We build upright processing lines for flat-glass shops. Our customers want shaped cut-outs and countersunk fixing holes in large panes without laying the glass down, so we need a vertical glass waterjet cutter with two countersinking spindles.

1. Quantity: 15 machines a year, to order.
2. Panes from 600 x 250 mm to 5,000 x 2,400 mm, 4 to 19 mm thick.
3. It cuts holes, notches and inner contours over the whole pane, lower corners included. It countersinks both faces of a hole, up to 50 mm across, without turning the pane.
4. Contours and holes lie within 0.3 mm of their programmed place.
5. Positioning at 20 m/min or more, along the pane and up it.
6. It stands between our conveyors: glass carried 760 mm above the floor, leaning back 6 degrees, at up to 250 kg per metre of pane.
7. At most 15.5 m long, 5.0 m high and 9 t, without the high-pressure pump.
8. Supplies on site: water at 4,000 bar in 1/4 inch pipe from a pump that stands apart, garnet from a free-standing hopper, air at 6 bar, softened water at 3 bar, and 400 V three-phase. The connected load is 26.5 kW.
9. It runs wet, among garnet and glass grit. Guides and drives must be kept out of this, and all slurry must end in one place for pumping away.
10. People walk past both ends and behind. Nobody may reach moving parts by accident. Emergency stops work in two channels, and neither a stop nor a power cut may let a tool or a pane fall.
11. Materials and labour: no more than EUR 180,000 a machine.
12. The maker is a steel fabrication and machine-building shop. Its milling table takes 2 m, and its bar stock is 6 m long.

# The design

**1. What the glass asks for**

The largest pane weighs 5.0 x 2.4 x 0.019 x 2,500 = 570 kg. Leaning 6 degrees, it presses on its back support with 570 x 9.81 x sin 6° = 585 N. The line's 250 kg per metre is heavier: on rollers 203 mm apart it puts 250 x 0.203 x 9.81 = 500 N on each.

**2. Move the glass along and the tools up**

- A flat table would need the pane tipped down and up again.
- A tower travelling past a standing pane would save about 5 m of floor. Its rear tools would then sweep the whole area where the pane needs support.
- So the pane travels, and the tools work through one upright slit, 180 mm wide. A 5 m pane must fit on either side of the jet. Two beds end 6.78 m from it, and the machine is 13.89 m long.

**3. Hold the lower corners**

Rollers alone can slip on wet glass, so two carriages set the position. Each has an edge jaw and four suction cups. A 32 mm cylinder at 6 bar closes the jaw with at most 480 N, in line with its pads. The cups fold back when the catcher or rear spindle needs their place.

Both carriages share 13.2 m of size 30 rails and a rack; a screw that long would whirl. Accelerating 570 kg of glass and about 120 kg of carriages at 1 m/s² takes 0.7 kN. Each 2 kW servo, through a 10:1 gearbox, gives 2.37 kN. A pane's edge can travel 6,610 - 450 - 49 = 6,111 mm from the jet before its carriage meets a buffer.

**4. Two columns that help each other**

The front and rear columns are 300 x 200 x 12.5 mm tube. Standing alone, one gives about 0.08 mm per 100 N of tool force at 2.7 m up the pane (F a³/3EI, a = 3.34 m, I = 7,500 cm⁴). A bridge across their tops makes them share the load. Its web is only 117 mm high, which keeps the machine at 4.44 m.

Each head hangs on a 40 mm ball screw.

- At 20 m/min a 20 mm lead would turn at 1,000 rpm. First whirl over the 3.35 m from the nut's lowest place to the upper bearing is about 610 rpm with one end hinged and 890 rpm with both fixed (36 mm core), so that lead fails.
- A 40 mm lead turns at 500 rpm.
- The 9.5 Nm servo, through a 2:1 belt, gives 9.5 x 2 x 2π/0.04 x 0.9 = 2.7 kN. The 120 kg front head needs 1.2 kN to hold.
- That weight puts 7.5 Nm on the screw. An 18 Nm spring-applied brake sits on the screw itself, so a broken belt can't drop the head.

**5. Opposed tools on equal slides**

The nozzle sits 280 mm above the front spindle, on the same carriage. Travel from -300 to 2,715 mm takes both past the top and bottom of the pane. Three equal slides with 250 mm stroke carry the nozzle and the two spindles. Their tips rest 220 to 255 mm from the glass's rear face, so the stroke takes a countersink through 19 mm. Each feed gives 2.4 x 2π/0.005 x 0.9 = 2.7 kN.

A water cushion steadies the front face with 147 N at most. Close rows of wheels beside the slit back the pane. Behind it, a carbide funnel leads the spent jet into a pot of steel balls.

**6. Straight rails without a long mill**

The rail seats are longer than the 2 m table, and contract milling would eat into the price. The beams are sawn tube, and a 5 mm layer of epoxy is cast on them, and on bars welded to the columns, against a straightedge. Peel shims line up screws and tools. Bed tubes are spliced, since a bed is longer than a 6 m bar.

**7. Rollers that pull together**

There are six sections of eleven rollers. One 0.37 kW worm gearmotor drives each section, and chains pass the motion from roller to roller. At 53 Nm and 85 mm radius a section pulls 620 N. A full 558 kg load needs about 390 N (2 % rolling resistance, 0.5 m/s²). The pitch is just under 16 chain links, so no tensioner is needed.

**8. Keep slurry off the guides**

A stainless roof covers the X beam and sheds forward. Troughs and a sloping cabin floor drain into one sump. The troughs are drawn level, so garnet can settle before the sump; they still need a fall or a flush. The cabin sides are painted stainless, because they take the spray.

**9. Lines that move**

Nine shielded cables run unbroken from sockets on the tower's back to the servos and spindles. Energy chains carry cables, air, water and grease. The pressure pipe hangs in a 6.2 m bow and ends in a two-axis swivel, which spares its threaded end from bending.

**10. Making it**

- Frames: S235 tube and plate, sawn or laser-cut, welded and painted. Threads in the wall rails, X beams and roller beams are cut after welding.
- Covers: DC01 or 304 sheet, laser-cut and folded; many long folds get a 2.6 mm inside radius.
- Tool carriers: mostly 6061-T6, laser-cut for the large plates and milled for slides, bearing blocks and tool holders.
- Hubs, axles and catcher pot: turned.
- Tyres: injection-moulded TPU. At 66 x 15 = 990 a year, they are the only pieces that pay for a mould.
- Bought: rails, screws, servos, gearmotors, spindles, cutting head, cylinders, pumps and light curtains.

**11. Putting it together**

1. Level the tower base, fit sump and floor pan, and bolt down both columns without dowels.
2. Bolt the beds to the tower and splice their X beams under the jet.
3. Fit rollers and chains, cast the X seats, then mount rails, rack and carriages.
4. Fit the splash walls and troughs. Cast the Y seats; fit screws, brakes and heads.
5. Fit wall panels and bridge. Once the heads run in line, drill and ream each column foot together with its seat, and drive in the dowels.
6. Run cables and hoses, then close the cabin and add the console.

For service, the stop bars and buffers unbolt so that guide blocks can leave their rails. The socket panel stays on when the back above it comes off.

**12. Check against the brief**

- Quantity: met; only the tyres need a mould.
- Pane sizes: met, with 6,111 mm of travel for 5,000, tools up to 2,715 mm for 2,400, wheels from 188 mm up for 250, and jaw gaps of 3 to 28 mm. Panes under 1,504 mm ride on one carriage, because two would collide.
- Whole pane: met in two grips. Each jaw covers a patch 145 mm wide, 29 to 155 mm above the rollers, and keeps the rear spindle up to 65 mm and the cushion up to 130 mm further off, until the other carriage takes over. Panes under 1,504 mm are let go between the grips, so their accuracy is to be tested. The cushion can't be used lower than about 110 mm, where it would hit the small rollers beside the jet.
- Both faces, 50 mm: the stroke is enough (220 + 23.5 = 243.5 of 250 mm), with 60 mm tools. Holding the pane isn't shown, even in glass of 13 mm or more and from about 110 mm above the rollers: a rear cut's thrust must stay under the cushion's 147 N plus the pane's lean, and has to be measured. Rear cuts this wide in thinner glass are to be tested, and so are all rear cuts lower down, which have no cushion against them. A 4 mm pane of 600 x 2,400 mm leans back with only 15 N and is gripped at its foot, so without the cushion a rear cut high up could tip it off the wall. The rear tool's tip comes through such a pane by 23.5 - 4 = 19.5 mm. With its 175 mm stroke the cushion can lead the front tool's tip by 175 - 144 = 31 mm, which keeps the tips 5 mm apart and leaves 6 mm to go on pressing. With a 150 mm stroke they would meet in glass under 17 mm. The inner roller covers begin 140 mm from the jet, past the cushion's 130 mm radius. If they began at 115 mm, the drawn-back cushion would meet them in wide cuts below about 40 mm. This bares a little more of the roller beams to spray. In a front cut this wide in 4 mm glass, the cushion stops 124 - 118 = 6 mm short of the small rollers' screw heads.
- 0.3 mm: not shown. The errors of rack, screws, rails and regripping have to be added up, then tested.
- 20 m/min: met along the pane, where the drives reach 25. Up the pane the screws turn at 500 rpm, 82 % of the lower whirl speed. That is over the usual 80 %, so a thicker screw has to be worked out and tested.
- Line height and lean: met, 760 mm and 6°. Load: to be tested. Under the glass alone, an idler's axle sees about 12 MPa at its bearing (500 N x 19.6 mm on 20 mm diameter) and, if its screw loosens, 59 at its bored spigot (500 N x 80 mm). Each gearmotor's shaft carries its roller overhung, 500 N x 100 mm, and across that the chain's 1.19 kN x 50 mm: 99 MPa on 20 mm diameter, before the keyway. Its fatigue and the gearbox's bearings have to be worked out first.
- Size: met, 13.89 m and 4.44 m. Mass: estimated at 7.5 t, to be weighed.
- Supplies: met. Motors add up to 26.4 kW, and small 24 V loads add about 0.15, which agrees with the stated 26.5 to within 0.1. The service socket can draw 3.7 kW more; the buyer has to say whether that counts.
- Wet running: missed at the heads, whose rails and screws need bellows, and in the level troughs, which need a fall or a flush; to be tested elsewhere. Even folded to a tenth, bellows for 3,015 mm of travel take 300 mm, but at both ends of travel the guide blocks already stand at their buffers. Room for the folds has to be worked out, together with the screw, which whirls sooner if it gets longer.
- Guarding and stops: missed at the pressure pipe and above the light curtains, and to be tested elsewhere. Light curtains, splash walls, two-channel stops and spring brakes are provided, and the vacuum stays on after a stop. A power cut ends the vacuum, but the pane still leans on the wall. Hands can still reach over the curtains, whose top beam is 1.54 m up. Higher curtains and their stopping distance have to be worked out. The pressure pipe's moving bow hangs in front of the right light curtain, partly at head height. It needs a fixed screen that stops a hand and a burst at 4,000 bar, at the cost of some access to the right bed. How far the bow swings, how long its tube lasts, which sheet holds back a burst, and how a fitter still gets to the bed have to be worked out.
- Cost: not costed. Quotes and hours have to be added up before release. Epoxy seats, sawn tube and a single mould serve it.

Trade-offs, some still open:

- Slots in the cross plates are the tubes' nominal size, so some will need dressing.
- The keyways in the aluminium drive hubs see about 85 MPa at the 90 Nm peak; wear is to be tested, and steel hubs are needed if it shows.
- The Z nut blocks and slide plates are reamed separately for tight dowels, which needs accurate jigs.
- The drain hose's 2.05 m loop and the valve board's grounding need proving.

The model that follows still lacks the heads' bellows, the pressure pipe's screen, higher light curtains, thicker screws for the heads and a fall or flush for the troughs. I won't release it before all of them are in.

design.py (build123d, millimetres) builds the pieces and their assembly, and ends with product, the parts list, where each made piece names the folder of its shop programs. Its other words: bodies: what moves as one, the first standing still; joins: how the copies of a body hold; joints: a tree, each at 0 in the pose drawn; stops: copies that meet at the end of a range; couples: gears, screws, belts and cables; cables: drawn only; order: each copy with the way it comes from, and how far; show: about six seconds of the product at work; carries: the load of its use; yearly: how many are made in a year; spec: the ratings, loads, sizes and flows of such a product; drives: what moves each axis; tools: tool points with their payload; tolerances: datums, sizes and fits that matter, by piece. Part 1 of 8:

FILE: design.py
"""Vertical abrasive waterjet for flat glass, with two countersinking spindles.

x runs along the bed, with the jet at x = 0. Everything that leans with the pane is placed in LEANED:
its y, called n, runs backward from the pane's rear face; its z, called v, runs up the pane from the roller tops.
"""

from math import cos, hypot, pi, radians, sin, tan

from build123d import *


LENGTH, HEIGHT, TRANSPORT, LEAN = 13890, 4440, 760, 6
T2, T3, T5, T6, T8, T10, T13, T19, T25 = 1.9, 3.04, 4.76, 6.35, 7.94, 9.53, 12.7, 19.05, 25.4  # stock gauges
LONG_FOLD = 2.6  # inside radius of long folds, which take a wider die
CLEAR = {3: 3.4, 4: 4.5, 5: 5.5, 6: 6.6, 8: 9, 10: 11, 12: 13.5, 16: 17.5}  # ISO 273 medium
PITCH = {3: 0.5, 4: 0.7, 5: 0.8, 6: 1, 8: 1.25, 10: 1.5, 12: 1.75, 16: 2, 20: 2.5, 24: 3}
COUNTERBORE, SINK = {4: 8, 5: 10, 6: 11, 8: 15, 10: 18}, {5: 11.6, 6: 13.8, 8: 18.4, 10: 22.8}
TAPPING, TAPPING_PILOT, TAPPING_CLEAR, SMALL_TAPPING, SMALL_PILOT = 4.8, 3.8, 5.5, 4.2, 3.3
CLINCH_HOLE, STANDOFF_HOLE, STUD_HOLE, WASHER = 8.7, 4.2, 6, 1.6
WALL_THREAD, WALL_CLEAR = 5, 6.6  # one diameter deep in the tubes' walls; the covers' wide holes take up the frames' welding
SEAM, LEAD_IN = 2, 0.8  # between neighbouring panels; the chamfer at the mouth of a seat
GRIP, SLIP = 0.02, 0.04  # the interference of a press fit; the play of a slip fit
DOWEL = (10, 28)  # ISO 2338; its holes are reamed through both pieces once they are aligned
EPOXY = 5  # rail seats are longer than the mill, so they are cast in epoxy against a straightedge

# Hollow sections: width, depth, wall
POST, TIE, STILE, WALL_RAIL = (80, 80, 5), (80, 120, 5), (80, 60, 4), (40, 40, 5)
X_BEAM, BASE_BEAM, SEAT_BEAM, COLUMN = (100, 200, 8), (100, 150, 6), (250, 150, 12.5), (300, 200, 12.5)
CURTAIN_POST, GALLOWS, SEAM_POST = (120, 100, 6), (50, 50, 5), (60, 80, 5)

# Beds. Distances along x count from the jet; the left bed is drawn and the right one mirrors it.
FRAMES = (6770, 4730, 2690, 690)
BED_END, BED_START = FRAMES[0] + T19 / 2, FRAMES[-1] - T19 / 2
BED_FLOOR, BED_FRONT, BED_REAR, BED_SHOULDER = 70, -148, 1020, 360
MID_POST_Y, REAR_POST_Y = 625, BED_REAR - POST[1] / 2
FEET_Y, FOOT_PAD, FOOT_SETTING = (-95, 530, 930), (100, 90, 30), 5
TIE_V, TIE_REAR, STRUT_N, STRUT_ANGLE = 1400, 885, 760, 30
SKIRT_END, SKIRT_LENGTH, SKIRT_Z, SKIRT_RAIL_Z = 6800, 2060, (90, 598), 575
SKIRT_HOLES = [(x, BED_FLOOR + POST[1] / 2) for x in (-930, -310, 310, 930)] + [(x, SKIRT_RAIL_Z) for x in (-620, 620)]
TROUGH, TROUGH_LENGTH = [(-20, 430), (120, 275), (578, 425)], 2055
TROUGH_FLANGE = [(-75, 410), (114, 180), (570, 335), (582, 450), (122, 298), (-15, 450)]
TROUGH_FLANGE_HOLES = [(-20, 375), (116, 225), (400, 310)]
SPLASH_TOP, SPLASH_KNEE, SPLASH_LIP, SPLASH_LID_V, GUARD_FOOT = 1310, 480, (555, 440), (600, 640), 325
SPLASH_HOLES = [(x, z) for x in (-1, 1) for z in (540, 1200)]
TRAY_Z, TRAY_FRONT, TRAY_HOLES = 690, 380, [(x, 730) for x in (-1, 1)]  # for the X energy chains
DUCT, DUCT_D = (-80, 470), 44  # the cables' way through the cross plates
END_COVER_HOLES = [(MID_POST_Y, z) for z in (480, 860, 1250)]
KNEE_N, KNEE_V, KNEE_RADIUS = (245, 495), (960, 1175, 1235), 80
EYE = (20, 30, 40, 72, 40)  # DIN 580: thread, its length, collar, and the ring outside and inside
REAR_STOP, REAR_STOP_Z, REAR_STOP_HOLES = (68, 68, 55), 1250, [(0, -44), (0, 44)]
LINK_Y, LINK_Z, LINK_BOLTS = (250, 830), 145, (-75, 75)
BED_EARTH, BASE_EARTH, LUG = (740, 260), (700, 190), (22, 1)  # earth screws and their ring terminals
CURTAIN_POST_N, CURTAIN_POST_V, CURTAIN_LUG = -95, (-250, 820), (-95, -220)
CURTAIN_N, CURTAIN_V, CURTAIN_LENGTH, CURTAIN_HOLES = -175, 365, 830, (-310, 310)
CURTAIN_FIELD, CURTAIN_WINDOW = (20, 750), (24, 0.8)  # its foot and height: the lowest beam passes over the motor boxes

# Wall
PANEL_N, WALL_END, PANEL_LENGTH, SLIT, SLIT_FOLD = 20, 6825, 2070, 90, 40
WALL_BOTTOM, WALL_SEAM, WALL_TOP = 160, 1404, 2705
WALL_RAIL_N = PANEL_N + T3 + WALL_RAIL[0] / 2
STILE_N = WALL_RAIL_N + (WALL_RAIL[0] + STILE[1]) / 2
STILE_REAR = STILE_N + STILE[1] / 2
LOWER_RAILS, UPPER_RAILS = (224, 521, 1359), (1557, 2110, 2663)
STILE_V, WALL_RAIL_END = (LOWER_RAILS[0] - 20, UPPER_RAILS[-1]), WALL_END - 10
PANELS = [WALL_END - PANEL_LENGTH * (k + 0.5) for k in range(3)]
PANEL_SCREWS = (-900, -300, 300, 900)
TOWER_PANEL_WIDTH = WALL_END - 3 * PANEL_LENGTH - SLIT
TOWER_PANEL, TOWER_PANEL_SCREWS = SLIT + TOWER_PANEL_WIDTH / 2, (-150, 150)
WHEEL_PITCH, WHEEL_FOOT_ROW, WHEEL_SLOT = 775, 188, (48.4, 24.4)
LOWER_ROWS, UPPER_ROWS = (277, 398, 571, 766, 1062, 1324), [1654 + 297 * k for k in range(4)]
LOWER_WHEELS = ([(k * WHEEL_PITCH / 4, WHEEL_FOOT_ROW) for k in range(-5, 6)]
                + [(k * WHEEL_PITCH, v) for k in (-1, 0, 1) for v in LOWER_ROWS]
                + [(k * WHEEL_PITCH / 2, v) for k in (-1, 1) for v in LOWER_ROWS[:3]])
UPPER_WHEELS = [(k * WHEEL_PITCH, v) for k in (-1, 0, 1) for v in UPPER_ROWS]
TOWER_WHEELS = [(375, v) for v in (WHEEL_FOOT_ROW, *LOWER_ROWS[1:], *UPPER_ROWS)]  # from the jet
TOWER_WHEELS += [(SLIT + 45, WHEEL_FOOT_ROW + 142 * k) for k in range(18)]  # these back the pane against cushion and tools
SIGHT_D, LOW_SIGHT, HIGH_SIGHT = 30, (-2520, 260), (6693, 1595)  # plugged sight holes
PANE_SENSOR, LIMIT_LENGTH, LIMIT_GAP, LIMIT_LEAD = (885, 182), 60, 4, 10  # a limit sensor switches LIMIT_LEAD before the buffer
GALLOWS_X, PIPE_ARM_X, GALLOWS_TOP, GALLOWS_FRONT, GALLOWS_REAR = 3480, 4900, 2855, -75, 270
GALLOWS_FOOT, PIPE_ARM_FOOT, STUB_HOLES = 237, 2735, (-45, 45)
STRIP_V, STRIP_HOLES, STRIP_X = (GALLOWS_FOOT, 2700), (-1100, 0, 1100), (-9, 41)
STRIP_OPTICS, STRIP_SLOT = (27, 39), 6  # on its back; the play of its two end screws
TOP_CLAMPS, DROP_CLAMPS, PIPE_RISE, ELBOW_N = (232, -10), (2755, 2812), 18, -82

# Conveyor
ROLLER_D, ROLLER_WIDTH, ROLLER_REAR, ROLLER_PITCH, FIRST_ROLLER, PER_SECTION = 170, 55, 15, 203, 6712, 11
ROLLER_V, SECTION = -ROLLER_D / 2, ROLLER_PITCH * PER_SECTION
SECTIONS = [FIRST_ROLLER - ROLLER_PITCH * (PER_SECTION - 1) / 2 - k * SECTION for k in range(3)]
ROLLER_SPOTS = [ROLLER_PITCH * (k - (PER_SECTION - 1) / 2) for k in range(PER_SECTION)]
HUB_D, HUB_LENGTH, HUB_BORE, HUB_DISH = 155, 90, 40, (120, 8)
LINK_PITCH, LINK_ROLLER, LINK_PLATE, LINK_WIDTH, TOOTH_WIDTH = 12.7, 7.75, 10.3, 12.9, 4.5  # roller chain 083 of ISO 606
SPROCKET_TEETH, SPROCKET_ROWS, SPROCKET_HUB, SPROCKET_BORE, SPROCKET_GRIP = 20, (65, 81), 66, 52, 0.08
SPROCKET_ROOT, HUB_BOSS = LINK_PITCH / sin(pi / SPROCKET_TEETH) - LINK_ROLLER, SPROCKET_BORE + SPROCKET_GRIP
TYRE_GRIP, TYRE_EDGE, TYRE_LAND, TYRE_CROWN = 0.6, 3, 37, 3
ROLLER_BEARING, ROLLER_BEARING_AT, AXLE_TIP = (20, 47, 20.6), 14, 3
HUB_CLIP, AXLE_CLIP, CLIP_PLAY = (49.5, 40.7, 1.75), (19, 24.2, 1.2), 0.1  # DIN 472 and DIN 471: groove, free edge, thickness
AXLE_D, AXLE_STEP, AXLE_SPIGOT, AXLE_THREAD, AXLE_WASHER = 34, (26, 3), (20, 15), (12, 24), (13, 30, 6)
DRIVE_SHAFT, DRIVE_KEY, SET_SCREW = 20, (6, 12.8), 20  # DIN 6885 key
GAP_ROLLER, GAP_ROLLER_X, GAP_LUG_V = (ROLLER_BEARING[0], 60, ROLLER_BEARING[2]), 85, (-70, -8)  # beside the jet, for short panes
ROLLER_BEAM_N, ROLLER_BEAM_V = (-100, -80), (-142, -22)
HORN = [(-100, -26), (-125, -26), (-145, -46), (-145, -150)]  # a cross plate is welded up the whole front of the roller beam
GEARMOTOR_HOLES = [(x, y) for x in (-36, 36) for y in (-36, 36)]
COVER_FRONT, COVER_REAR, COVER_BOTTOM, COVER_BEVEL, COVER_SCREWS = -150, -48, -175, 22, (-800, 0, 800)
COVER_CUT = 25  # the covers beside the jet are this much shorter, to clear the water cushion
BOX_LENGTH, BOX_V, BOX_FRONT, BOX_OFFSET = 478, (-228, 8), -340, 131
BOX_SCREWS_N, BOX_EARTH_N = (-215, -265), -166
DRIP_LENGTH, DRIP_N, DRIP_V, DRIP_NOTCH = 2645, 20, (-172, -12), (300, -60)
DRIP_SCREWS, GUIDE_ROOF = [(x, -160) for x in (-1115, -305, 305, 1115)], ((186, -96), -118)  # the roof's rear edge, and its height in front

# Profile guides: rail width and height; block width, length and top; its hole pattern and thread; the rail's screw and its pitch; the thread's depth
GUIDES = {20: (20, 17.5, 44, 77, 30, (36, 32), 5, 5, 60, 6), 30: (28, 26, 60, 98, 45, (40, 40), 8, 8, 80, 10),
          35: (34, 29, 70, 112, 55, (50, 50), 8, 8, 80, 12)}
BUFFER, SLIDE_BUFFER = 40, 22
STOP_BAR, STOP_BAR_HOLES = (100, 40, 40), (15, 85)  # behind the buffers

# X axes. On a carriage
PANE, PANE_LEFT = (2960, 1985, 10), -5070
X_BEAM_N, X_BEAM_V, X_BEAM_HALF = 90, -220, 3390
X_BEAM_FRONT, X_BEAM_REAR, X_BEAM_BOTTOM = X_BEAM_N - X_BEAM[0] / 2, X_BEAM_N + X_BEAM[0] / 2, X_BEAM_V - X_BEAM[1] / 2
X_FACE, X_SEAT_WIDTH, X_RAILS_V, X_RAIL_LENGTH = X_BEAM_REAR + EPOXY, 168, (-150, -290), 6610
X_RAIL_JOINT, RACK_JOINT = 1230, 1015  # middle lengths bridge the beds' joint
X_SPLICE, X_SPLICE_V, X_SPLICE_BOLTS, X_SPLICE_DOWELS = (440, 66), -271, (35, 115, 195), (75, 155)
X_RAIL_HOLES = [X_BEAM_HALF + GUIDES[30][8] * (k + 0.5) for k in range(-42, 40)]
RACK_HOLES = [X_BEAM_HALF + 125 * (k + 0.5) for k in range(-27, 26)]
RACK, RACK_V, PINION_D, X_LIMIT = (24, 22), -247, 160 / pi, (X_RAIL_LENGTH - LIMIT_LEAD, -195)  # the pinion runs 160 mm a turn
PINION = (-310, RACK_V + RACK[1] / 2 + PINION_D / 2)
# All that stands high or far back on a carriage is outside the pane's edge, so catcher and rear spindle reach its lower corners
CARRIAGE_N, CARRIAGE_S, CARRIAGE_V, CARRIAGE_BLOCKS = X_FACE + GUIDES[30][4], (-500, 730), (-325, 160), (-450, 680)
CARRIAGE_STEP, CARRIAGE_NOTCH, CARRIAGE_WINDOWS, CARRIAGE_WINDOW_V = (0, -46), (104, -95), ((-210, 170), (230, 610)), (-280, -180)
X_MOTOR_HOLES = [(x, y) for x in (-53, 53) for y in (-53, 53)]
CHAIN_ARM_S, CHAIN_ARM_V, CHAIN_ARM, CHAIN_ARM_HOLES, CARRIAGE_BOX = -390, 148, (60, 340), (-18, 18), (-275, 50)
JAW_V, JAW_HEIGHT, JAW_S, JAW_TIP, JAW_PAD, JAW_RANGE = 92, 126, (-120, 145), 35, 3, (-7, 18)  # from a gap of 3 to one of 28
GRIPPER_N, GRIPPER_S, GRIPPER_HEIGHT, GRIPPER_STROKE, GRIPPER_DRIVE_S = 152, (-135, 125), 120, 30, -65
GRIPPER_FACE, GRIPPER_BODY, GRIPPER_YOKE = GRIPPER_N - T19, (130, 100, 72), (90, 64)
GRIPPER_BODY_HOLES, GRIPPER_YOKE_HOLES = [(x, y) for x in (-56, 56) for y in (-41, 41)], [(x, y) for x in (-30, 30) for y in (-22, 22)]
JAW_BLOCK_S, JAW_BLOCK_WIDTH, JAW_BLOCK_DEPTH, JAW_BLOCK_SEAT, JAW_LINK = -65, 110, 50, 22, ((-120, 110), 60)
JAW_HOLES, JAW_SMALL_HOLES = [(x, y) for x in (-42, -8, 16, 40) for y in (-45, 45)], [(x, y) for x in (-42, -8) for y in (-15, 15)]
JAW_END_HOLES = [(y, z) for y in (-26, 0, 26) for z in (12, 36)]
JAW_YOKE_HOLES, JAW_CYLINDER_HOLES = [(-25, 0), (25, 0)], [(x, y) for x in (-35, 35) for y in (-27, 27)]
ANVIL_S, ANVIL_HEIGHT, ANVIL_WINDOW, ANVIL_BAR, ANVIL_HOLES = 65, 116, 76, 13, (-48, 48)  # the jaw's cylinder pulls on this line
FEELER_S, FEELER_N, FEELER_V, FEELER_HOLES = -470, 25, (50, 155), (70, 135)
CUPS_S, CUP_V, CUP, CUP_HEIGHT, CUP_PIVOT, CUP_SWING = [220 + 150 * k for k in range(4)], 48, (100, 80), 20, (47, -74), 100
ARM_HUB, ARM_DEPTH, ARM_HOLES = 44, 16, [(-13, 0), (13, 0)]
SWIVEL, SWIVEL_TAIL, SWIVEL_OFFSET = (44, 48), (-84, -48), 53
SWIVEL_FLANGE, SWIVEL_HOLES = SWIVEL_OFFSET - T19 / 2, (-12, 12)

# Tower frame
BASE_X, BASE_Z, BASE_Y = 388, 145, (-1212, 1350)
BASE_TOP, BASE_GAP = BASE_Z + BASE_BEAM[1] / 2, 2 * BASE_X - BASE_BEAM[0]
SEATS_Y, COLUMN_FEET_Y, COLUMN_FOOT = (-1105, 1030), (-1133, 1030), (460, 226)
COLUMN_BOLTS, CAP, CAP_BOLTS = [(x, y) for x in (-190, 190) for y in (-60, 60)], (400, 206), [(x, y) for x in (-180, 180) for y in (-60, 60)]
COLUMN_DOWELS = [(-190, 0), (190, 0)]  # drilled and reamed through foot and seat together, once the two heads run in line and the bridge is tight
COLUMN_FACE = 980
COLUMN_N = COLUMN_FACE + COLUMN[1] / 2
ROOF_V = 3466
COLUMN_TOP = ROOF_V - 2 * T19
BRIDGE_X, BRIDGE_N, WEB_X, WEB_SLOPE = (-205, 330), (-1185, 1396), 150, 70
RIBS_N, RIB_WIDTH, WEB_HOLES_N = (-1055, -580, -10, 425, 860, 1270), 100, (-610, -42, 208, 455)
SILL_Y, SILL_Z, OUTRIGGERS_Y, SILL_FOOT_Y, SILL_SCREWS_Y = (-1090, -160), 170, (-900, -330), -850, (-1020, -620, -220)
SUMP_Y, SUMP_FLOOR, SUMP_WING, SUMP_LIP, SUMP_HOLES = (-145, 555), 76, 640, 25, [(x * BASE_X, y) for x in (-1, 1) for y in (-80, 500)]
OFFCUT_X, OFFCUT_Y, OFFCUT_SLOT = 370, (-138, 200), (60, 5)
PAN_X, PAN_N, PAN_V, PAN_LIP, PAN_DAM = (-615, 1029), (-972, -74), -496, 25, (612, -110)  # it leans with the pane, and so drains into the sump
PAN_RIBS, PAN_RIBS_X = 5, (-450, 865)

# Heads: the rear one is drawn, and the front one is the same, turned half round the pane's upright
HEAD_V, Y_TRAVEL, TOOL_OFFSET = 500, (-300, 2715), 280
PAD, PAD_BAR, Y_RAILS_U = 40, (40, 35), (-110, 110)  # a bar, and epoxy on it
Y_BLOCKS_V = (10, 270)
Y_RAIL_V = (Y_TRAVEL[0] + Y_BLOCKS_V[0] - GUIDES[35][3] / 2, Y_TRAVEL[1] + Y_BLOCKS_V[1] + GUIDES[35][3] / 2)
Y_RAIL_HOLES = [Y_RAIL_V[0] + 53.5 + GUIDES[35][8] * k for k in range(42)]
Y_BUFFERS_V = (Y_RAIL_V[0] - BUFFER / 2, Y_RAIL_V[1] + BUFFER / 2)
Y_STOPS_V = (Y_RAIL_V[0] - BUFFER, Y_RAIL_V[1] + BUFFER)
PAD_V = (Y_STOPS_V[0], Y_STOPS_V[1] + STOP_BAR[0])
BACK_PLATE_N = COLUMN_FACE - PAD - GUIDES[35][4]
Y_SCREW_N, Y_SCREW_D, Y_LEAD, Y_BEARING, Y_BLOCK = 930, 40, 40, (30, 62, 28), (130, 42, 45)  # the long lead keeps it from whirling
Y_BEARINGS_V, Y_BLOCK_BOLTS, Y_SHIM = (-215, 3160), (-48, 48), 3  # the shims are peeled until the screw runs true to the rails
Y_SEAT, Y_CAP, Y_CAP_HOLES = Y_BEARING[2] + 1, 76, [(x, y) for x in (-30, 30) for y in (-30, 30)]  # the lower bearing floats in its seat
Y_BRAKE, Y_BRAKE_NIP, Y_BRAKE_HUB = (96, 62), 0.2, (25, 44, 26)  # the brake's spigot clamps the upper bearing
Y_NUT, Y_NUT_V, Y_NUT_BLOCK, Y_NUT_BOLTS = (70, 84, 16), 130, (124, 43, 50), (-50, 50)
Y_LIMITS = [(-30, Y_TRAVEL[0] + LIMIT_LEAD + Y_NUT_V - Y_NUT[2]), (-30, Y_TRAVEL[1] - LIMIT_LEAD + Y_NUT_V + Y_NUT_BLOCK[2])]
Y_LIMIT_N, Y_LIMIT_EXIT = Y_SCREW_N + Y_NUT_BLOCK[1] + LIMIT_GAP, 1060
Y_NUT_HOLES = [(x, y) for x in (-42, 42) for y in (-18, 18)]
Y_MOTOR_U, Y_SHELF_V, Y_BELT_V, Y_BELT, Y_TEETH, Y_BELT_SETTING = -249, 3275, 3310, (25, 2.5), (56, 28), 8
Y_MOTOR_HOLES = [(x, y) for x in (-51.3, 51.3) for y in (-51.3, 51.3)]  # 130 flange, PCD 145
CHEEK_U, CHEEK_N, CHEEK_V = 150, (224, BACK_PLATE_N - T19), (-130, 480)  # a carriage's inner end passes in front of the splash plate
CHEEK_SCREWS_V, GUSSETS_V, GUSSET_REACH = (-90, 60, 200, 340, 440), (CHEEK_V[0], CHEEK_V[1] - T19), 230
GUSSET_SCREWS_U, GUSSET_SCREWS_N = (-100, 40), (670, 800)
SPLASH_OPENING, JET_OPENING, SPLASH_U, SPLASH_V, SPLASH_SCREWS_V = 272, 110, -215, (-175, 480), (-100, 150, 390)
GARNET_WINDOW, SPLASH_EDGE_HOLES = ((-30, 90), (300, 415)), [(SPLASH_U + 12, v + k) for v in (-150, 150, 455) for k in (-8, 8)]
SLIDE_N, SLIDE_STROKE, SLIDE_U, SLIDE = 580, 250, 100, (170, 190, 20)
SLIDE_RAILS_V, SLIDE_BLOCKS_N = (-45, 45), (-45, 45)
SLIDE_RAIL_N = (SLIDE_N - SLIDE_STROKE + SLIDE_BLOCKS_N[0] - GUIDES[20][3] / 2, SLIDE_N + SLIDE_BLOCKS_N[1] + GUIDES[20][3] / 2)
SLIDE_RAIL_HOLES = [SLIDE_RAIL_N[0] + 28.5 + GUIDES[20][8] * k for k in range(7)]
SLIDE_BUFFERS = [(SLIDE_RAIL_N[0] - SLIDE_BUFFER / 2, SLIDE_RAILS_V[0]), (SLIDE_RAIL_N[1] + SLIDE_BUFFER / 2, SLIDE_RAILS_V[0])]
Z_SCREW, Z_SCREW_D, Z_LEAD, Z_SCREW_TIP = (105, 130), 20, 5, 290
Z_NUT, Z_NUT_N, Z_NUT_BLOCK, Z_NUT_HOLES = (36, 40, 10), 590, (62, 30, 44), [(-23.5, 0), (23.5, 0)]
Z_NUT_FOOT, Z_NUT_EAR, Z_NUT_GAP, Z_DOWEL = 102, 12, 10, (8, 24)
Z_NUT_BOLTS, Z_NUT_DOWELS = [(-23, 45), (-23, 82), (-1, 61)], [(-1, 38), (-1, 84)]  # n and v on the slide; the dowels take the feed force
Z_BEARING, Z_BEARING_N, Z_BLOCK, Z_BLOCK_BOLTS = (12, 42, 25), 650, (30, 64, 30), (-20, 20)
Z_CAP_HOLES, Z_CAP_NIP = [(x, y) for x in (-21, 19) for y in (-24, 24)], 0.3  # the outer ring stands proud, so the cap clamps it
Z_MOTOR_PLATE_N, Z_MOTOR, Z_SHAFT, Z_MOTOR_BOLTS = 695, (80, 150, 70), 19, (-24, 24)
Z_MOTOR_HOLES = [(x, y) for x in (-31.8, 31.8) for y in (-31.8, 31.8)]  # 80 flange, PCD 90
HOLDER_N, HOLDER_DEPTH, HOLDER_EAR, HOLDER_BOLTS = 545, 44, 25, [(n, v) for n in (11, 33) for v in (-86, 86)]
HOLDER_HALF, HOLDER_SHIM = 69, 2  # the shims are peeled until each tool is in line with the one that faces it
SPINDLE_D, SPINDLE_FACE, SPINDLE_FLANGE, SPINDLE_REAR, SPINDLE_NOSE = 120, 342, (160, 15), 725, (63, 297)
SPINDLE_BOLTS, NOSE_BOLTS = (70, 4, 45), (48, 6, 30)
SPINDLE_GLAND, SPINDLE_PORTS = (25, 0), [(-5, 38), (-35, 15), (-30, -25)]  # purge air; cooling water in and out
NOSE_BLOCK, NOSE_BORE, COUNTERSINK, TOOL_TIP = (130, 39), 82, (60, 8, 27), 220
JET_RING, JET_COLLAR, NOSE_JETS, NOSE_JET_LEAN = (118, 6), (66, 73, 5), (39, 12, 15), 9
CUSHION_D, CUSHION_BORE, CUSHION_DEPTH, CUSHION_N, CUSHION_STROKE = 260, 130, 50, 420, 175  # it leads the front tool far enough for the rear one's tip
CUSHION_CHANNEL, CUSHION_BOLTS, CUSHION_JETS, CUSHION_PORTS = (160, 196, 30), (118, 12, 15), (89, 48), (172, 188)
CUSHION_GUIDE, CUSHION_GUIDE_V, CUSHION_YOKE_U = (96, 50), (-94, 94), (-56, 56)  # a cylinder over and one under the spindle
CUSHION_GUIDE_HOLES = [(u, n) for u in (-38, 38) for n, _ in HOLDER_BOLTS[::2]]
WATER_JET, NOZZLE_TIP, ACTUATOR_D, VALVE_HOLES = 2, 255, 70, [(x, y) for x in (-30, 30) for y in (-30, 30)]
PRESSURE_PORT, PRESSURE_THREAD = (0, 66, 15), (14.3, 1.41, 11)  # 9/16-18 UNF, for coned 1/4 inch tube
PIPE_SWIVEL_D, PIPE_SWIVEL_OUTLET = 30, (35, -45, 53)
CATCHER, CATCHER_BORE, CATCHER_N, CATCHER_BOLTS = (100, 130, 15), (80, 155), 262, (57, 4, 45)
FUNNEL, FUNNEL_BORE, FUNNEL_NOSE, FUNNEL_FLANGE, FUNNEL_BOLTS = 36, (28, 12), 4, (70, 8), (27, 3, 90)
CATCHER_TARGET, CATCHER_FLOOR = (79.6, 12), 12
CATCHER_SEAL, CUSHION_SEALS, SEAL_STEP, CATCHER_PORT = (82, 3), ((198, 3), (152, 3)), 2.3, 45  # O-rings: bore and cord; the depth of their seats
CATCHER_BRACKET_BOLTS, HEAD_BOX, DRIVE_HOLE, METER_N, GARNET_HOLE = (-45, 0, 45), (790, 270), (715, 205), 340, (270, 400)
METER_HOLES = [(METER_N + n, 430) for n in (-40, 40)]
FITTING, FITTING_THREAD, DRAIN_FITTING = (20, 16), 9, (24, 16, 28)  # push-in hose fittings, M16 x 1.5; the drain's thread, bore and height
COUPLING, COUPLING_SCREWS = (40, 32), (14, (6, 26))
DRAIN_HOSE, DRAIN_PUMP = (-190, 720, 50), (110, 250, 120)  # where the hose leaves the rear head; the pump's width, height and depth
DRAIN_PUMP_AT = (1060, 1380)  # on the rear column's side, with its inlet halfway up the hose's travel
DRAIN_PUMP_HOLES = [(x, y) for x in (-42, 42) for y in (-82, 82)]

# Cabin
CABIN_X, CABIN_FRONT, CABIN_KINK, CABIN_CORNER, BAND_WIDTH = (-620, 1034), -1190, -1128, -1050, 238
CABIN_V, CABIN_SEAM, PLINTH_Z, CABIN_REAR_Y = (-845, ROOF_V), 1640, (40, 206), -155
WING_N, WING_WIDTH, WING_BOTTOM, FLANGE = -60, 265, -15, 36
BAR, BAR_AT, BAR_V = (25, 8), 21, (-560, 3440)
TIERS = ((CABIN_V[0], CABIN_SEAM - SEAM / 2), (CABIN_SEAM + SEAM / 2, ROOF_V - 6))
BAR_HOLES = ((-900, -300, 300, 900), (-850, 0, 850))  # from the middle of each tier
HOOD_BOTTOM, HOOD_REAR, HOOD_HOLES = WALL_TOP + 10, STILE_REAR + 7, (2800, 3380)
ENTRY_BOX, ENTRY_BOX_AT, ENTRY_BOX_HOLES = (190, 275, -141), 180, (-60, 60)
ENTRY_FACE_HOLES = [(x, v) for x in (-50, 50) for v in (-110, 110)]
DOOR_N, DOOR_V, DOOR_STILE, DOOR_LAP, DOOR_SWING = (-929, -247), (-519, 1325), 62, 28, 90
HINGE_AXIS, HINGES_V, HINGE_HOLES, HINGE_REACH = (-14, -240), (-395, 403, 1201), (-17, 17), 22
LOCK_N, LOCK_V, LOCK_HOLES = -875, DOOR_V[1] + 26, (-50, 50)
WHIP_N, WHIP_SLOT, WHIP_V = -270, 30, (-60, 3100)  # the slot in the right side
WHIP_BOW = [(PIPE_ARM_X, -120, 2800), (4810, -125, 2620), (4540, -145, 2150), (4260, -175, 1685), (3985, -215, 1240), (3650, -245, 850),
            (2995, WHIP_N, 380), (2355, WHIP_N, 150), (1800, WHIP_N, 110), (1200, WHIP_N, 250)]  # it hangs in front of the light curtain
SPLICE, SPLICE_HOLES = (160, 200), [(x, v) for x in (-50, 50) for v in (-60, 60)]
CURTAIN_GROMMET, BED_GROMMET = (-175, -115), (880, -230)
GROMMETS = {"Curtain": (13, T2, 5), "Bed": (60, T2, 50), "Pipe": (40, T2, 8), "Console": (32, T2 + T3, 26), "Shelf": (15, T3, 10)}  # hole, sheet, bore
HOUSING_X, HOUSING_POSTS_N, HOUSING_PASSAGE = BASE_X + BASE_BEAM[0] / 2, (790, 1378), (560, 260)
HOUSING_BACK = HOUSING_POSTS_N[1] + WALL_RAIL[1] / 2
HOUSING_LOWER_HOLES, HOUSING_UPPER_HOLES = (-300, 650, 1560), (1690, 2700, 3230)
BACK_SEAM, BACK_ROWS, VENTS_V = 100, ((-260, 40), (160, 880, 1600), (1730, 2740, 3270)), (500, 3130)
ROOF_SPLIT, ROOF_EAVE, ROOF_SCREWS_N, ROOF_EDGE_SCREWS_N = (-90, 270), (-700, 720), (-800, 100, 800), (-950, -200)
BRIDGE_BOX, JUNCTION_BOX, JUNCTION_HOLES = (105, -870), (76, 156, 62), [(0, -88), (0, 88)]
SHELF_X, SHELF_Z, SHELF_DEPTH, SHELF_BACK, SHELF_BOLTS = (-380, 480), 1060, 340, 400, [(-320, 55), (-50, 55), (200, 55), (420, 355)]
DESK_X, DESK_DEPTH, DESK_HEIGHT, DESK_SCREWS = (-380, 240), 165, (100, 40), (-340, 200)
KEYS_X, KEYS_CUTOUT, KEYS_HOLES, KNOB_D = -120, (224, 76), [(-124, 0), (124, 0)], 30
KNOB_X, KEYBOARD, KEYBOARD_AT, PORT_AT = 130, (440, 135, 20), (-90, -262), (-150, -235)
PORT_HOLES, DESK_GROMMET, KEYBOARD_GROMMET = [(-55, 0), (55, 0)], (PORT_AT[0], -45), (60, -180)
SCREEN, SCREEN_AT, SCREEN_TILT, SCREEN_BOSS, SCREEN_PIVOTS = (580, 365, 30), (-190, -1258, 505), 10, (200, 110, 40), [(-30, -24), (30, -24)]
SCREEN_BOLTS, SOCKET_AT, SOCKET_HOLES = [(x, y) for x in (-65, 65) for y in (-25, 25)], (530, -30), [(0, -58), (0, 58)]

# Service plate behind the rear column
SERVICE, SERVICE_V, SERVICE_BOLTS = (720, 1000), 800, [(x, y) for x in (-80, 80) for y in (-470, 470)]
VACUUM_AT, LUBE_AT, VALVES_AT, BOARD_AT = (0, -330), (-255, 200), (0, 0), (250, 300)
VACUUM_HOLES, LUBE_HOLES, VALVES_HOLES = [(x, y) for x in (-180, 180) for y in (-100, 100)], [(-75, 0), (75, 0)], [(-165, 0), (165, 0)]
BOARD, BOARD_HOLES, STANDOFF = (130, 90, 1.6), [(x, y) for x in (-60, 60) for y in (-40, 40)], 10
BOARD_TERMINALS, BOARD_TERMINAL_Y = (45, 26, -18), -38  # supply, grease pump, valves
BOARD_COVER, BOARD_COVER_HOLES = (160, 130, 45), [(-95, 0), (95, 0)]
PLUGS, PLUG_CUTOUT, PLUG_HOLES = [(80, -150), (240, -150)], (36, 112), [(x, y) for x in (-16, 16) for y in (-65, 65)]  # size 24B
DRIVE_PLUGS, DRIVE_PLUG_THREAD = [(80 * k, 0) for k in range(-4, 5)], 25  # M23 sockets, with an M25 x 1.5 shank
COUPLINGS = [(330, -150), (-330, -150), (0, -150), (-240, -150)]  # air, water, drain, garnet
BACK_EARTH, FRONT_EARTH = (300, -300), (620, -30)

S, C = sin(radians(LEAN)), cos(radians(LEAN))
LEANED = Pos(0, 0, TRANSPORT) * Rot(-LEAN, 0, 0)
LEFT, RIGHT, FRONT, REAR, DOWN, UP = (-1, 0, 0), (1, 0, 0), (0, -1, 0), (0, 1, 0), (0, 0, -1), (0, 0, 1)
BACK, OUT, RISE, FALL = (0, C, -S), (0, -C, S), (0, S, C), (0, -S, -C)  # square to the pane, and along its upright
ON_BASE = (Align.CENTER, Align.CENTER, Align.MIN)
FROM_TOP = (Align.CENTER, Align.CENTER, Align.MAX)


def world(n, v):
    """y and z of a point of the leaning frame."""
    return n * C + v * S, TRANSPORT - n * S + v * C


def v_at(n, z):
    """Where the leaning line at n reaches the height z."""
    return (z - TRANSPORT + n * S) / C


def leaned(y, z):
    return y * C - (z - TRANSPORT) * S, y * S + (z - TRANSPORT) * C


def mid(span):
    return (span[0] + span[1]) / 2


def size(span):
    return span[1] - span[0]


def circle(radius, count, start=0):
    return [(radius * cos(radians(start + 360 * k / count)), radius * sin(radians(start + 360 * k / count))) for k in range(count)]


def shifted(spots, *centres):
    return [(x + a, y + b) for a, b in centres for x, y in spots]


def level(spots, z):
    return [(x, y, z) for x, y in spots]


def block_holes(guide):
    along, across = GUIDES[guide][5]
    return [(x * along / 2, y * across / 2) for x in (-1, 1) for y in (-1, 1)]


WEB_HEIGHT = v_at(BRIDGE_N[0] + WEB_SLOPE, HEIGHT) - ROOF_V
POSTS = [d - (T19 + POST[0]) / 2 for d in FRAMES]


# ---------------------------------------------------------------- features and sections

def aimed(points, way):
    """Places whose z points along way."""
    return [Location(Plane(p, z_dir=way)) for p in points]


def holes(points, way, d, depth):
    """Holes into the face that looks along way."""
    with Locations(*aimed(points, way)):
        Cylinder(d / 2, depth, align=FROM_TOP, mode=Mode.SUBTRACT)


def tapped(points, way, m, depth, drilled=0):
    """Blind threads; the tap drill goes three pitches deeper, or as deep as drilled."""
    holes(points, way, m, depth)
    holes(points, way, round(m - PITCH[m] + 0.01, 1), drilled or depth + 3 * PITCH[m])


def bored(points, way, d, depth):
    """Seats and pilots, with a lead-in chamfer."""
    holes(points, way, d, depth)
    with Locations(*aimed(points, way)):
        Cone(d / 2, d / 2 + LEAD_IN, LEAD_IN, align=FROM_TOP, mode=Mode.SUBTRACT)


def counterbored(points, way, m, depth, seat):
    holes(points, way, CLEAR[m], depth)
    holes(points, way, COUNTERBORE[m], seat)


def countersunk(points, way, m, depth):
    """For an ISO 10642 head, a little under flush."""
    with Locations(*aimed(points, way)):
        CounterSinkHole(CLEAR[m] / 2, SINK[m] / 2, depth, counter_sink_angle=90)


def sunk(m):
    """How far such a head lies under the face."""
    return (SINK[m] - 2.24 * m) / 2


def brick(x, y, z, mode=Mode.ADD):
    with Locations((mid(x), mid(y), mid(z))):
        Box(abs(size(x)), abs(size(y)), abs(size(z)), mode=mode)


def barrel(d, length, at=(0, 0, 0), way=UP, mode=Mode.ADD):
    with Locations(*aimed([at], way)):
        Cylinder(d / 2, length, align=ON_BASE, mode=mode)


def outline(corners, radius=0):
    with BuildSketch() as sketch:
        with BuildLine():
            turn = sum(a[0] * b[1] - a[1] * b[0] for a, b in zip(corners, [*corners[1:], corners[0]]))
            Polyline(*(corners if turn > 0 else corners[::-1]), close=True)
        make_face()
        if radius:
            fillet(sketch.vertices(), radius)
    return sketch.sketch


def oblong(x, y, radius=0):
    return outline([(x[0], y[0]), (x[1], y[0]), (x[1], y[1]), (x[0], y[1])], radius)


def about(width):
    return -width / 2, width / 2


def turned(profile):
    """Revolves (radius, z) corners about z."""
    revolve(Plane.XZ * outline(profile), Axis.Z)


def hollow(section):
    width, depth, wall = section
    with BuildSketch() as sketch:
        RectangleRounded(width, depth, 2 * wall)
        RectangleRounded(width - 2 * wall, depth - 2 * wall, wall, mode=Mode.SUBTRACT)
    return sketch.sketch


def tube(section, length, start=0, end=0):
    """A hollow section along z from 0; a sloping end rises with y."""
    extrude(Plane.XY.offset(-section[1] * 2) * hollow(section), length + section[1] * 4)
    for z, slope, keep in ((0, start, Keep.TOP), (length, end, Keep.BOTTOM)):
        split(bisect_by=Plane((0, 0, z), z_dir=(0, -sin(radians(slope)), cos(radians(slope)))), keep=keep)


def beam(section, span):
    """A hollow section along x; its width lies along y."""
    extrude(Plane.YZ.offset(span[0]) * hollow(section), size(span))


def folded(line, t=T2, r=None):
    """The section of a sheet that is folded along line, with the metal on its left; the inside radius r is t, unless given."""
    r = r or t
    ways = [(Vector(b) - Vector(a)).normalized() for a, b in zip(line, line[1:])]
    lefts = [Vector(-w.Y, w.X) for w in ways]
    mitres = [lefts[0], *((a + b) / (1 + a.dot(b)) for a, b in zip(lefts, lefts[1:])), lefts[-1]]
    skin = [Vector(p) + m * t for p, m in zip(line, mitres)]
    with BuildSketch() as sketch:
        add(outline([*line, *((p.X, p.Y) for p in skin[::-1])]))
        for corner, other, a, b in zip(line[1:], skin[1:], ways, ways[1:]):
            for point, radius in zip((corner, other), (r + t, r) if a.cross(b).Z > 0 else (r, r + t)):
                fillet(sketch.vertices().sort_by_distance(Vector(point))[0], radius)
    return sketch.sketch


def along_x(section, span):
    """Extrudes a section drawn in (y, z)."""
    extrude(Plane.YZ.offset(span[0]) * section, size(span), dir=RIGHT)


def along_y(section, span):
    """Extrudes a section drawn in (x, z)."""
    extrude(Plane.XZ.offset(-span[0]) * section, size(span), dir=REAR)


def along_z(section, span):
    extrude(Plane.XY.offset(span[0]) * section, size(span), dir=UP)


def inset(span, by=2 * T2 + 2):
    """A flange stops this short of the next bend, which leaves the corner its relief."""
    return span[0] + by, span[1] - by


def mirrored(piece):
    with BuildPart() as part:
        add(piece)
        mirror(about=Plane.YZ, mode=Mode.REPLACE)
    return part.part


def plain_tube(section, length, start=0, end=0):
    with BuildPart() as part:
        tube(section, length, start, end)
    return part.part


def plain_plate(corners, t, spots=(), d=0, radius=0):
    with BuildPart() as part:
        extrude(outline(corners, radius), t)
        if spots:
            holes(level(spots, t), UP, d, t)
    return part.part


def corners_of(x, y):
    return [(x[0], y[0]), (x[1], y[0]), (x[1], y[1]), (x[0], y[1])]


# ---------------------------------------------------------------- beds

def make_cross_plate():
    """Carries the bed: notches for its tubes, a vee for the trough, and a horn for the roller beam and the X beam."""
    side, low = POST[0], BED_FLOOR
    (front_y, front_z), (low_y, low_z), (rear_y, rear_z) = TROUGH
    shoulder_y = low_y + (BED_SHOULDER - low_z) * (rear_y - low_y) / (rear_z - low_z)
    rail_back, rail_bottom, rail_top = BED_FRONT + WALL_RAIL[0], SKIRT_RAIL_Z - WALL_RAIL[1] / 2, SKIRT_RAIL_Z + WALL_RAIL[1] / 2
    horn = [(X_BEAM_N, X_BEAM_BOTTOM - 45), (X_BEAM_N, X_BEAM_BOTTOM), (X_BEAM_FRONT, X_BEAM_BOTTOM), (X_BEAM_FRONT, -185), (-50, -185),
            (-50, ROLLER_BEAM_V[0]), (ROLLER_BEAM_N[0], ROLLER_BEAM_V[0]), *HORN]
    corners = [(BED_FRONT, low + side), (BED_FRONT + side, low + side), (BED_FRONT + side, low),
               (MID_POST_Y - side / 2, low), (MID_POST_Y - side / 2, low + side), (MID_POST_Y + side / 2, low + side), (MID_POST_Y + side / 2, low),
               (BED_REAR, low), (BED_REAR, BED_SHOULDER), (shoulder_y, BED_SHOULDER), (low_y, low_z),
               (front_y - (low_y - front_y) / 10, front_z + (front_z - low_z) / 10), *(world(n, v) for n, v in horn),
               (BED_FRONT, rail_top + 10), (BED_FRONT, rail_top), (rail_back, rail_top), (rail_back, rail_bottom), (BED_FRONT, rail_bottom)]
    with BuildPart() as part:
        extrude(outline(corners), T19)
        holes(level(TROUGH_FLANGE_HOLES, T19), UP, 6, T19)
        holes(level([DUCT], T19), UP, DUCT_D, T19)
        holes([(y + bolt, LINK_Z, T19) for y in LINK_Y for bolt in LINK_BOLTS], UP, 16, T19)
        holes(level([BED_EARTH], T19), UP, 6, T19)
    return part.part


SKIRTS = [SKIRT_END - SKIRT_LENGTH * (k + 0.5) for k in range(3)]


# A bed is longer than a stock bar: each tube is two lengths
OUTER_RUN, INNER_RUN = (-BED_END, -FRAMES[1]), (-FRAMES[1], -BED_START)


def on_run(run, points):
    return [point for point in points if run[0] < point[0] < run[1]]


def bed_tube(section, run, screw_z=None):
    with BuildPart() as part:
        beam(section, run)
        if screw_z:
            holes(on_run(run, [(x - d, -section[0] / 2, 0) for d in SKIRTS for x, z in SKIRT_HOLES if z == screw_z]), FRONT, WALL_THREAD, 2 * section[2])
    return part.part


def make_outer_front_tube():
    return bed_tube(POST, OUTER_RUN, BED_FLOOR + POST[1] / 2)


def make_inner_front_tube():
    return bed_tube(POST, INNER_RUN, BED_FLOOR + POST[1] / 2)


def make_outer_rear_tube():
    return bed_tube(POST, OUTER_RUN)


def make_inner_rear_tube():
    return bed_tube(POST, INNER_RUN)


def make_outer_skirt_rail():
    return bed_tube(WALL_RAIL, OUTER_RUN, SKIRT_RAIL_Z)


def make_inner_skirt_rail():
    return bed_tube(WALL_RAIL, INNER_RUN, SKIRT_RAIL_Z)


def make_foot_pad():
    return plain_plate(corners_of(about(FOOT_PAD[0]), about(FOOT_PAD[1])), FOOT_PAD[2], [(0, 0)], 24)


def post_length(y, foot):
    """From the height foot to the underside of the tie."""
    return TRANSPORT + (TIE_V - TIE[1] / 2 - y * S) / C - foot


def make_rear_post():
    with BuildPart() as part:
        tube(POST, post_length(REAR_POST_Y, BED_FLOOR), end=-LEAN)
        holes([(0, POST[1] / 2, REAR_STOP_Z + z - BED_FLOOR) for _, z in REAR_STOP_HOLES], REAR, WALL_THREAD, 2 * POST[2])
    return part.part


MID_POST_FOOT = BED_FLOOR + POST[1]
SPLASH_SCREW_X = 20


def make_middle_post():
    with BuildPart() as part:
        tube(POST, post_length(MID_POST_Y, MID_POST_FOOT), end=-LEAN)
        holes([(x * SPLASH_SCREW_X, -POST[1] / 2, z - MID_POST_FOOT) for x, z in SPLASH_HOLES + TRAY_HOLES], FRONT, WALL_THREAD, 2 * POST[2])
        for way in (LEFT, RIGHT):
            holes([(way[0] * POST[0] / 2, 0, z - MID_POST_FOOT) for _, z in END_COVER_HOLES], way, WALL_THREAD, 2 * POST[2])
    return part.part


def make_tie():
    return plain_tube(TIE, TIE_REAR - STILE_REAR)


STRUT_LENGTH = (STRUT_N - STILE_REAR) / sin(radians(STRUT_ANGLE))


def make_strut():
    return plain_tube(POST, STRUT_LENGTH, start=-STRUT_ANGLE, end=90 - STRUT_ANGLE)


def make_stile():
    with BuildPart() as part:
        tube(STILE, size(STILE_V))
        holes([(x * SPLASH_SCREW_X, STILE[1] / 2, mid(SPLASH_LID_V) - STILE_V[0]) for x in (-1, 1)], REAR, WALL_THREAD, 2 * STILE[2])
    return part.part


def make_knee_plate():
    """Braces the end frame, from its middle post to its stile."""
    front, (leg, rear), (foot, arm, top) = STILE_N, KNEE_N, KNEE_V
    with BuildPart() as part:
        with BuildSketch() as sketch:
            add(outline([(front, foot), (leg, foot), (leg, arm), (rear, arm), (rear, top), (front, top)]))
            fillet(sketch.vertices().sort_by_distance((leg, arm, 0))[0], KNEE_RADIUS)
        extrude(amount=T6)
    return part.part


def make_stile_cap():
    return plain_plate(corners_of(about(STILE[0] - 6), about(STILE[1] - 6)), T25, [(0, 0)], EYE[0], radius=6)

def wall_rail(run):
    screws = [d + x for d in PANELS for x in PANEL_SCREWS] + [TOWER_PANEL + x for x in TOWER_PANEL_SCREWS]
    with BuildPart() as part:
        beam(WALL_RAIL, run)
        holes(on_run(run, [(-d, -WALL_RAIL[0] / 2, 0) for d in screws]), FRONT, WALL_THREAD, 2 * WALL_RAIL[2])
        holes(on_run(run, [(x - d, WALL_RAIL[0] / 2, 0) for d in (GALLOWS_X, PIPE_ARM_X) for x in STUB_HOLES]), REAR, WALL_THREAD, 2 * WALL_RAIL[2])
    return part.part


def make_outer_wall_rail():
    return wall_rail((-WALL_RAIL_END, -POSTS[1]))


def make_inner_wall_rail():
    return wall_rail((-POSTS[1], -SLIT - 7))


def pierced(wheels, columns, rows):
    """A wall panel's slots for its wheels, and its screw holes."""
    with BuildSketch() as sketch:
        with Locations(*wheels):
            RectangleRounded(*WHEEL_SLOT, 1.5)
    extrude(sketch.sketch, T3, dir=UP, mode=Mode.SUBTRACT)
    holes([(x, v, T3) for x in columns for v in rows], UP, WALL_CLEAR, T3)


def lower_panel(*sights):
    with BuildPart() as part:
        extrude(oblong(about(PANEL_LENGTH - SEAM), (WALL_BOTTOM, WALL_SEAM - SEAM / 2)), T3)
        pierced(LOWER_WHEELS, PANEL_SCREWS, LOWER_RAILS)
        holes(level([PANE_SENSOR], T3), UP, 12, T3)  # M12 x 1 for the pane sensor
        if sights:
            holes(level(sights, T3), UP, SIGHT_D, T3)
    return part.part


def upper_panel(*sights):
    with BuildPart() as part:
        extrude(oblong(about(PANEL_LENGTH - SEAM), (WALL_SEAM + SEAM / 2, WALL_TOP)), T3)
        pierced(UPPER_WHEELS, PANEL_SCREWS, UPPER_RAILS)
        if sights:
            holes(level(sights, T3), UP, SIGHT_D, T3)
    return part.part


def make_lower_panel():
    return lower_panel()


def make_lower_sight_panel():
    return lower_panel((LOW_SIGHT[0] + PANELS[2], LOW_SIGHT[1]))


def make_upper_panel():
    return upper_panel()


def make_upper_sight_panel():
    return upper_panel((HIGH_SIGHT[0] - PANELS[0], HIGH_SIGHT[1]))


SLIT_WHEELS = [(TOWER_PANEL - d, v) for d, v in TOWER_WHEELS]


def make_slit_panel():
    """The left one; its edge at the slit is folded back, which stiffens it between the wall rails."""
    half = TOWER_PANEL_WIDTH / 2
    with BuildPart() as part:
        along_y(folded([(half, T3 - SLIT_FOLD), (half, T3), (SEAM / 2 - half, T3)], T3), (WALL_BOTTOM, WALL_TOP))
        pierced(SLIT_WHEELS, TOWER_PANEL_SCREWS, LOWER_RAILS + UPPER_RAILS)
    return part.part


def make_right_slit_panel():
    return mirrored(make_slit_panel())


def make_skirt():
    return plain_plate(corners_of(about(SKIRT_LENGTH - SEAM), SKIRT_Z), T2, SKIRT_HOLES, WALL_CLEAR)


def make_trough():
    with BuildPart() as part:
        along_x(folded(TROUGH), about(TROUGH_LENGTH))
    return part.part


def make_trough_flange():
    return plain_plate(TROUGH_FLANGE, T3, TROUGH_FLANGE_HOLES, CLEAR[6])


SPLASH_FACE, GUARD_BAY = MID_POST_Y - POST[1] / 2, POSTS[-1] - BASE_X - BASE_BEAM[0] / 2 - 2 * T2


def guard(bay, foot, spots):
    """Closes a bay behind and above the carriages; the lip of its lid lies on the stiles."""
    lid = [world(STILE_REAR, v) for v in SPLASH_LID_V]
    with BuildPart() as part:
        along_x(folded([*foot, (SPLASH_FACE, SPLASH_TOP), *((y + T2 * C, z - T2 * S) for y, z in lid)], r=LONG_FOLD), about(bay - SEAM))
        holes([(x * (bay / 2 - SPLASH_SCREW_X), SPLASH_FACE - T2, z) for x, z in spots], FRONT, WALL_CLEAR, T2)
        holes([(x * (bay / 2 - SPLASH_SCREW_X), *world(STILE_REAR, mid(SPLASH_LID_V))) for x in (-1, 1)], OUT, WALL_CLEAR, T2)
    return part.part


def splash_wall(bay):
    """Drips into the trough."""
    return guard(bay, [SPLASH_LIP, (SPLASH_FACE, SPLASH_KNEE)], SPLASH_HOLES + TRAY_HOLES)


def make_passage_guard():
    """Between a bed and the tower; its holes suit both sides."""
    return guard(GUARD_BAY, [(SPLASH_FACE, GUARD_FOOT)], SPLASH_HOLES)


def make_splash_wall():
    return splash_wall(FRAMES[0] - FRAMES[1])


def make_short_splash_wall():
    return splash_wall(FRAMES[2] - FRAMES[3])


def chain_tray(bay):
    back = SPLASH_FACE - T2
    with BuildPart() as part:
        along_x(folded([(TRAY_FRONT, TRAY_Z + 30), (TRAY_FRONT, TRAY_Z), (back, TRAY_Z), (back, TRAY_Z + 60)], r=LONG_FOLD), about(bay - SEAM))
        holes([(x * (bay / 2 - SPLASH_SCREW_X), back - T2, z) for x, z in TRAY_HOLES], FRONT, WALL_CLEAR, T2)
    return part.part


def make_chain_tray():
    return chain_tray(FRAMES[0] - FRAMES[1])


def make_short_chain_tray():
    return chain_tray(FRAMES[2] - FRAMES[3])


def make_end_cover():
    rear, behind, top, bottom = MID_POST_Y + POST[1] / 2, X_FACE + 4, X_BEAM_V + X_BEAM[1] / 2 + 4, X_BEAM_BOTTOM - 52
    front = WALL_RAIL_N + WALL_RAIL[0] / 2 + 3
    floor = [(y, z + 5) for y, z in TROUGH]
    corners = [(rear, floor[2][1]), (rear, SPLASH_TOP), world(front, v_at(front, SPLASH_TOP + 50)), world(front, top), world(behind, top),
               world(behind, bottom), world(X_BEAM_N, bottom), (floor[0][0] + 30, floor[0][1] - 30), floor[1], floor[2]]
    return plain_plate(corners, T2, END_COVER_HOLES, WALL_CLEAR)


CURTAIN_POST_X = LENGTH / 2 - CURTAIN_POST[0] / 2


def make_curtain_post():
    with BuildPart() as part:
        tube(CURTAIN_POST, size(CURTAIN_POST_V))
        holes([(0, -CURTAIN_POST[1] / 2, CURTAIN_V + v - CURTAIN_POST_V[0]) for v in CURTAIN_HOLES], FRONT, 6, 2 * CURTAIN_POST[2])
    return part.part


def make_curtain_lug():
    return plain_tube(WALL_RAIL, CURTAIN_POST_X - CURTAIN_POST[0] / 2 - BED_END)


def make_post_cap():
    return plain_plate(corners_of(about(CURTAIN_POST[0] - 4), about(CURTAIN_POST[1] - 4)), T3, radius=6)


# ---------------------------------------------------------------- gallows and pipe arm over the right wall

GALLOWS_UNDER = GALLOWS_TOP - GALLOWS[1] / 2
GALLOWS_SPAN = (GALLOWS_FRONT - GALLOWS[1] / 2, GALLOWS_REAR + GALLOWS[1] / 2)
STUB_N = (WALL_RAIL_N + WALL_RAIL[0] / 2 + T6, GALLOWS_REAR - GALLOWS[1] / 2)


def gallows_tube(length, front=(), top=()):
    with BuildPart() as part:
        tube(GALLOWS, length)
        for way, spots in ((FRONT, front), (REAR, top)):
            if spots:
                holes([(x, way[1] * GALLOWS[1] / 2, z) for x, z in spots], way, WALL_THREAD, 2 * GALLOWS[2])
    return part.part


CLAMP_SCREWS = (-12, 12)


def make_gallows_bar():
    return gallows_tube(size(GALLOWS_SPAN))
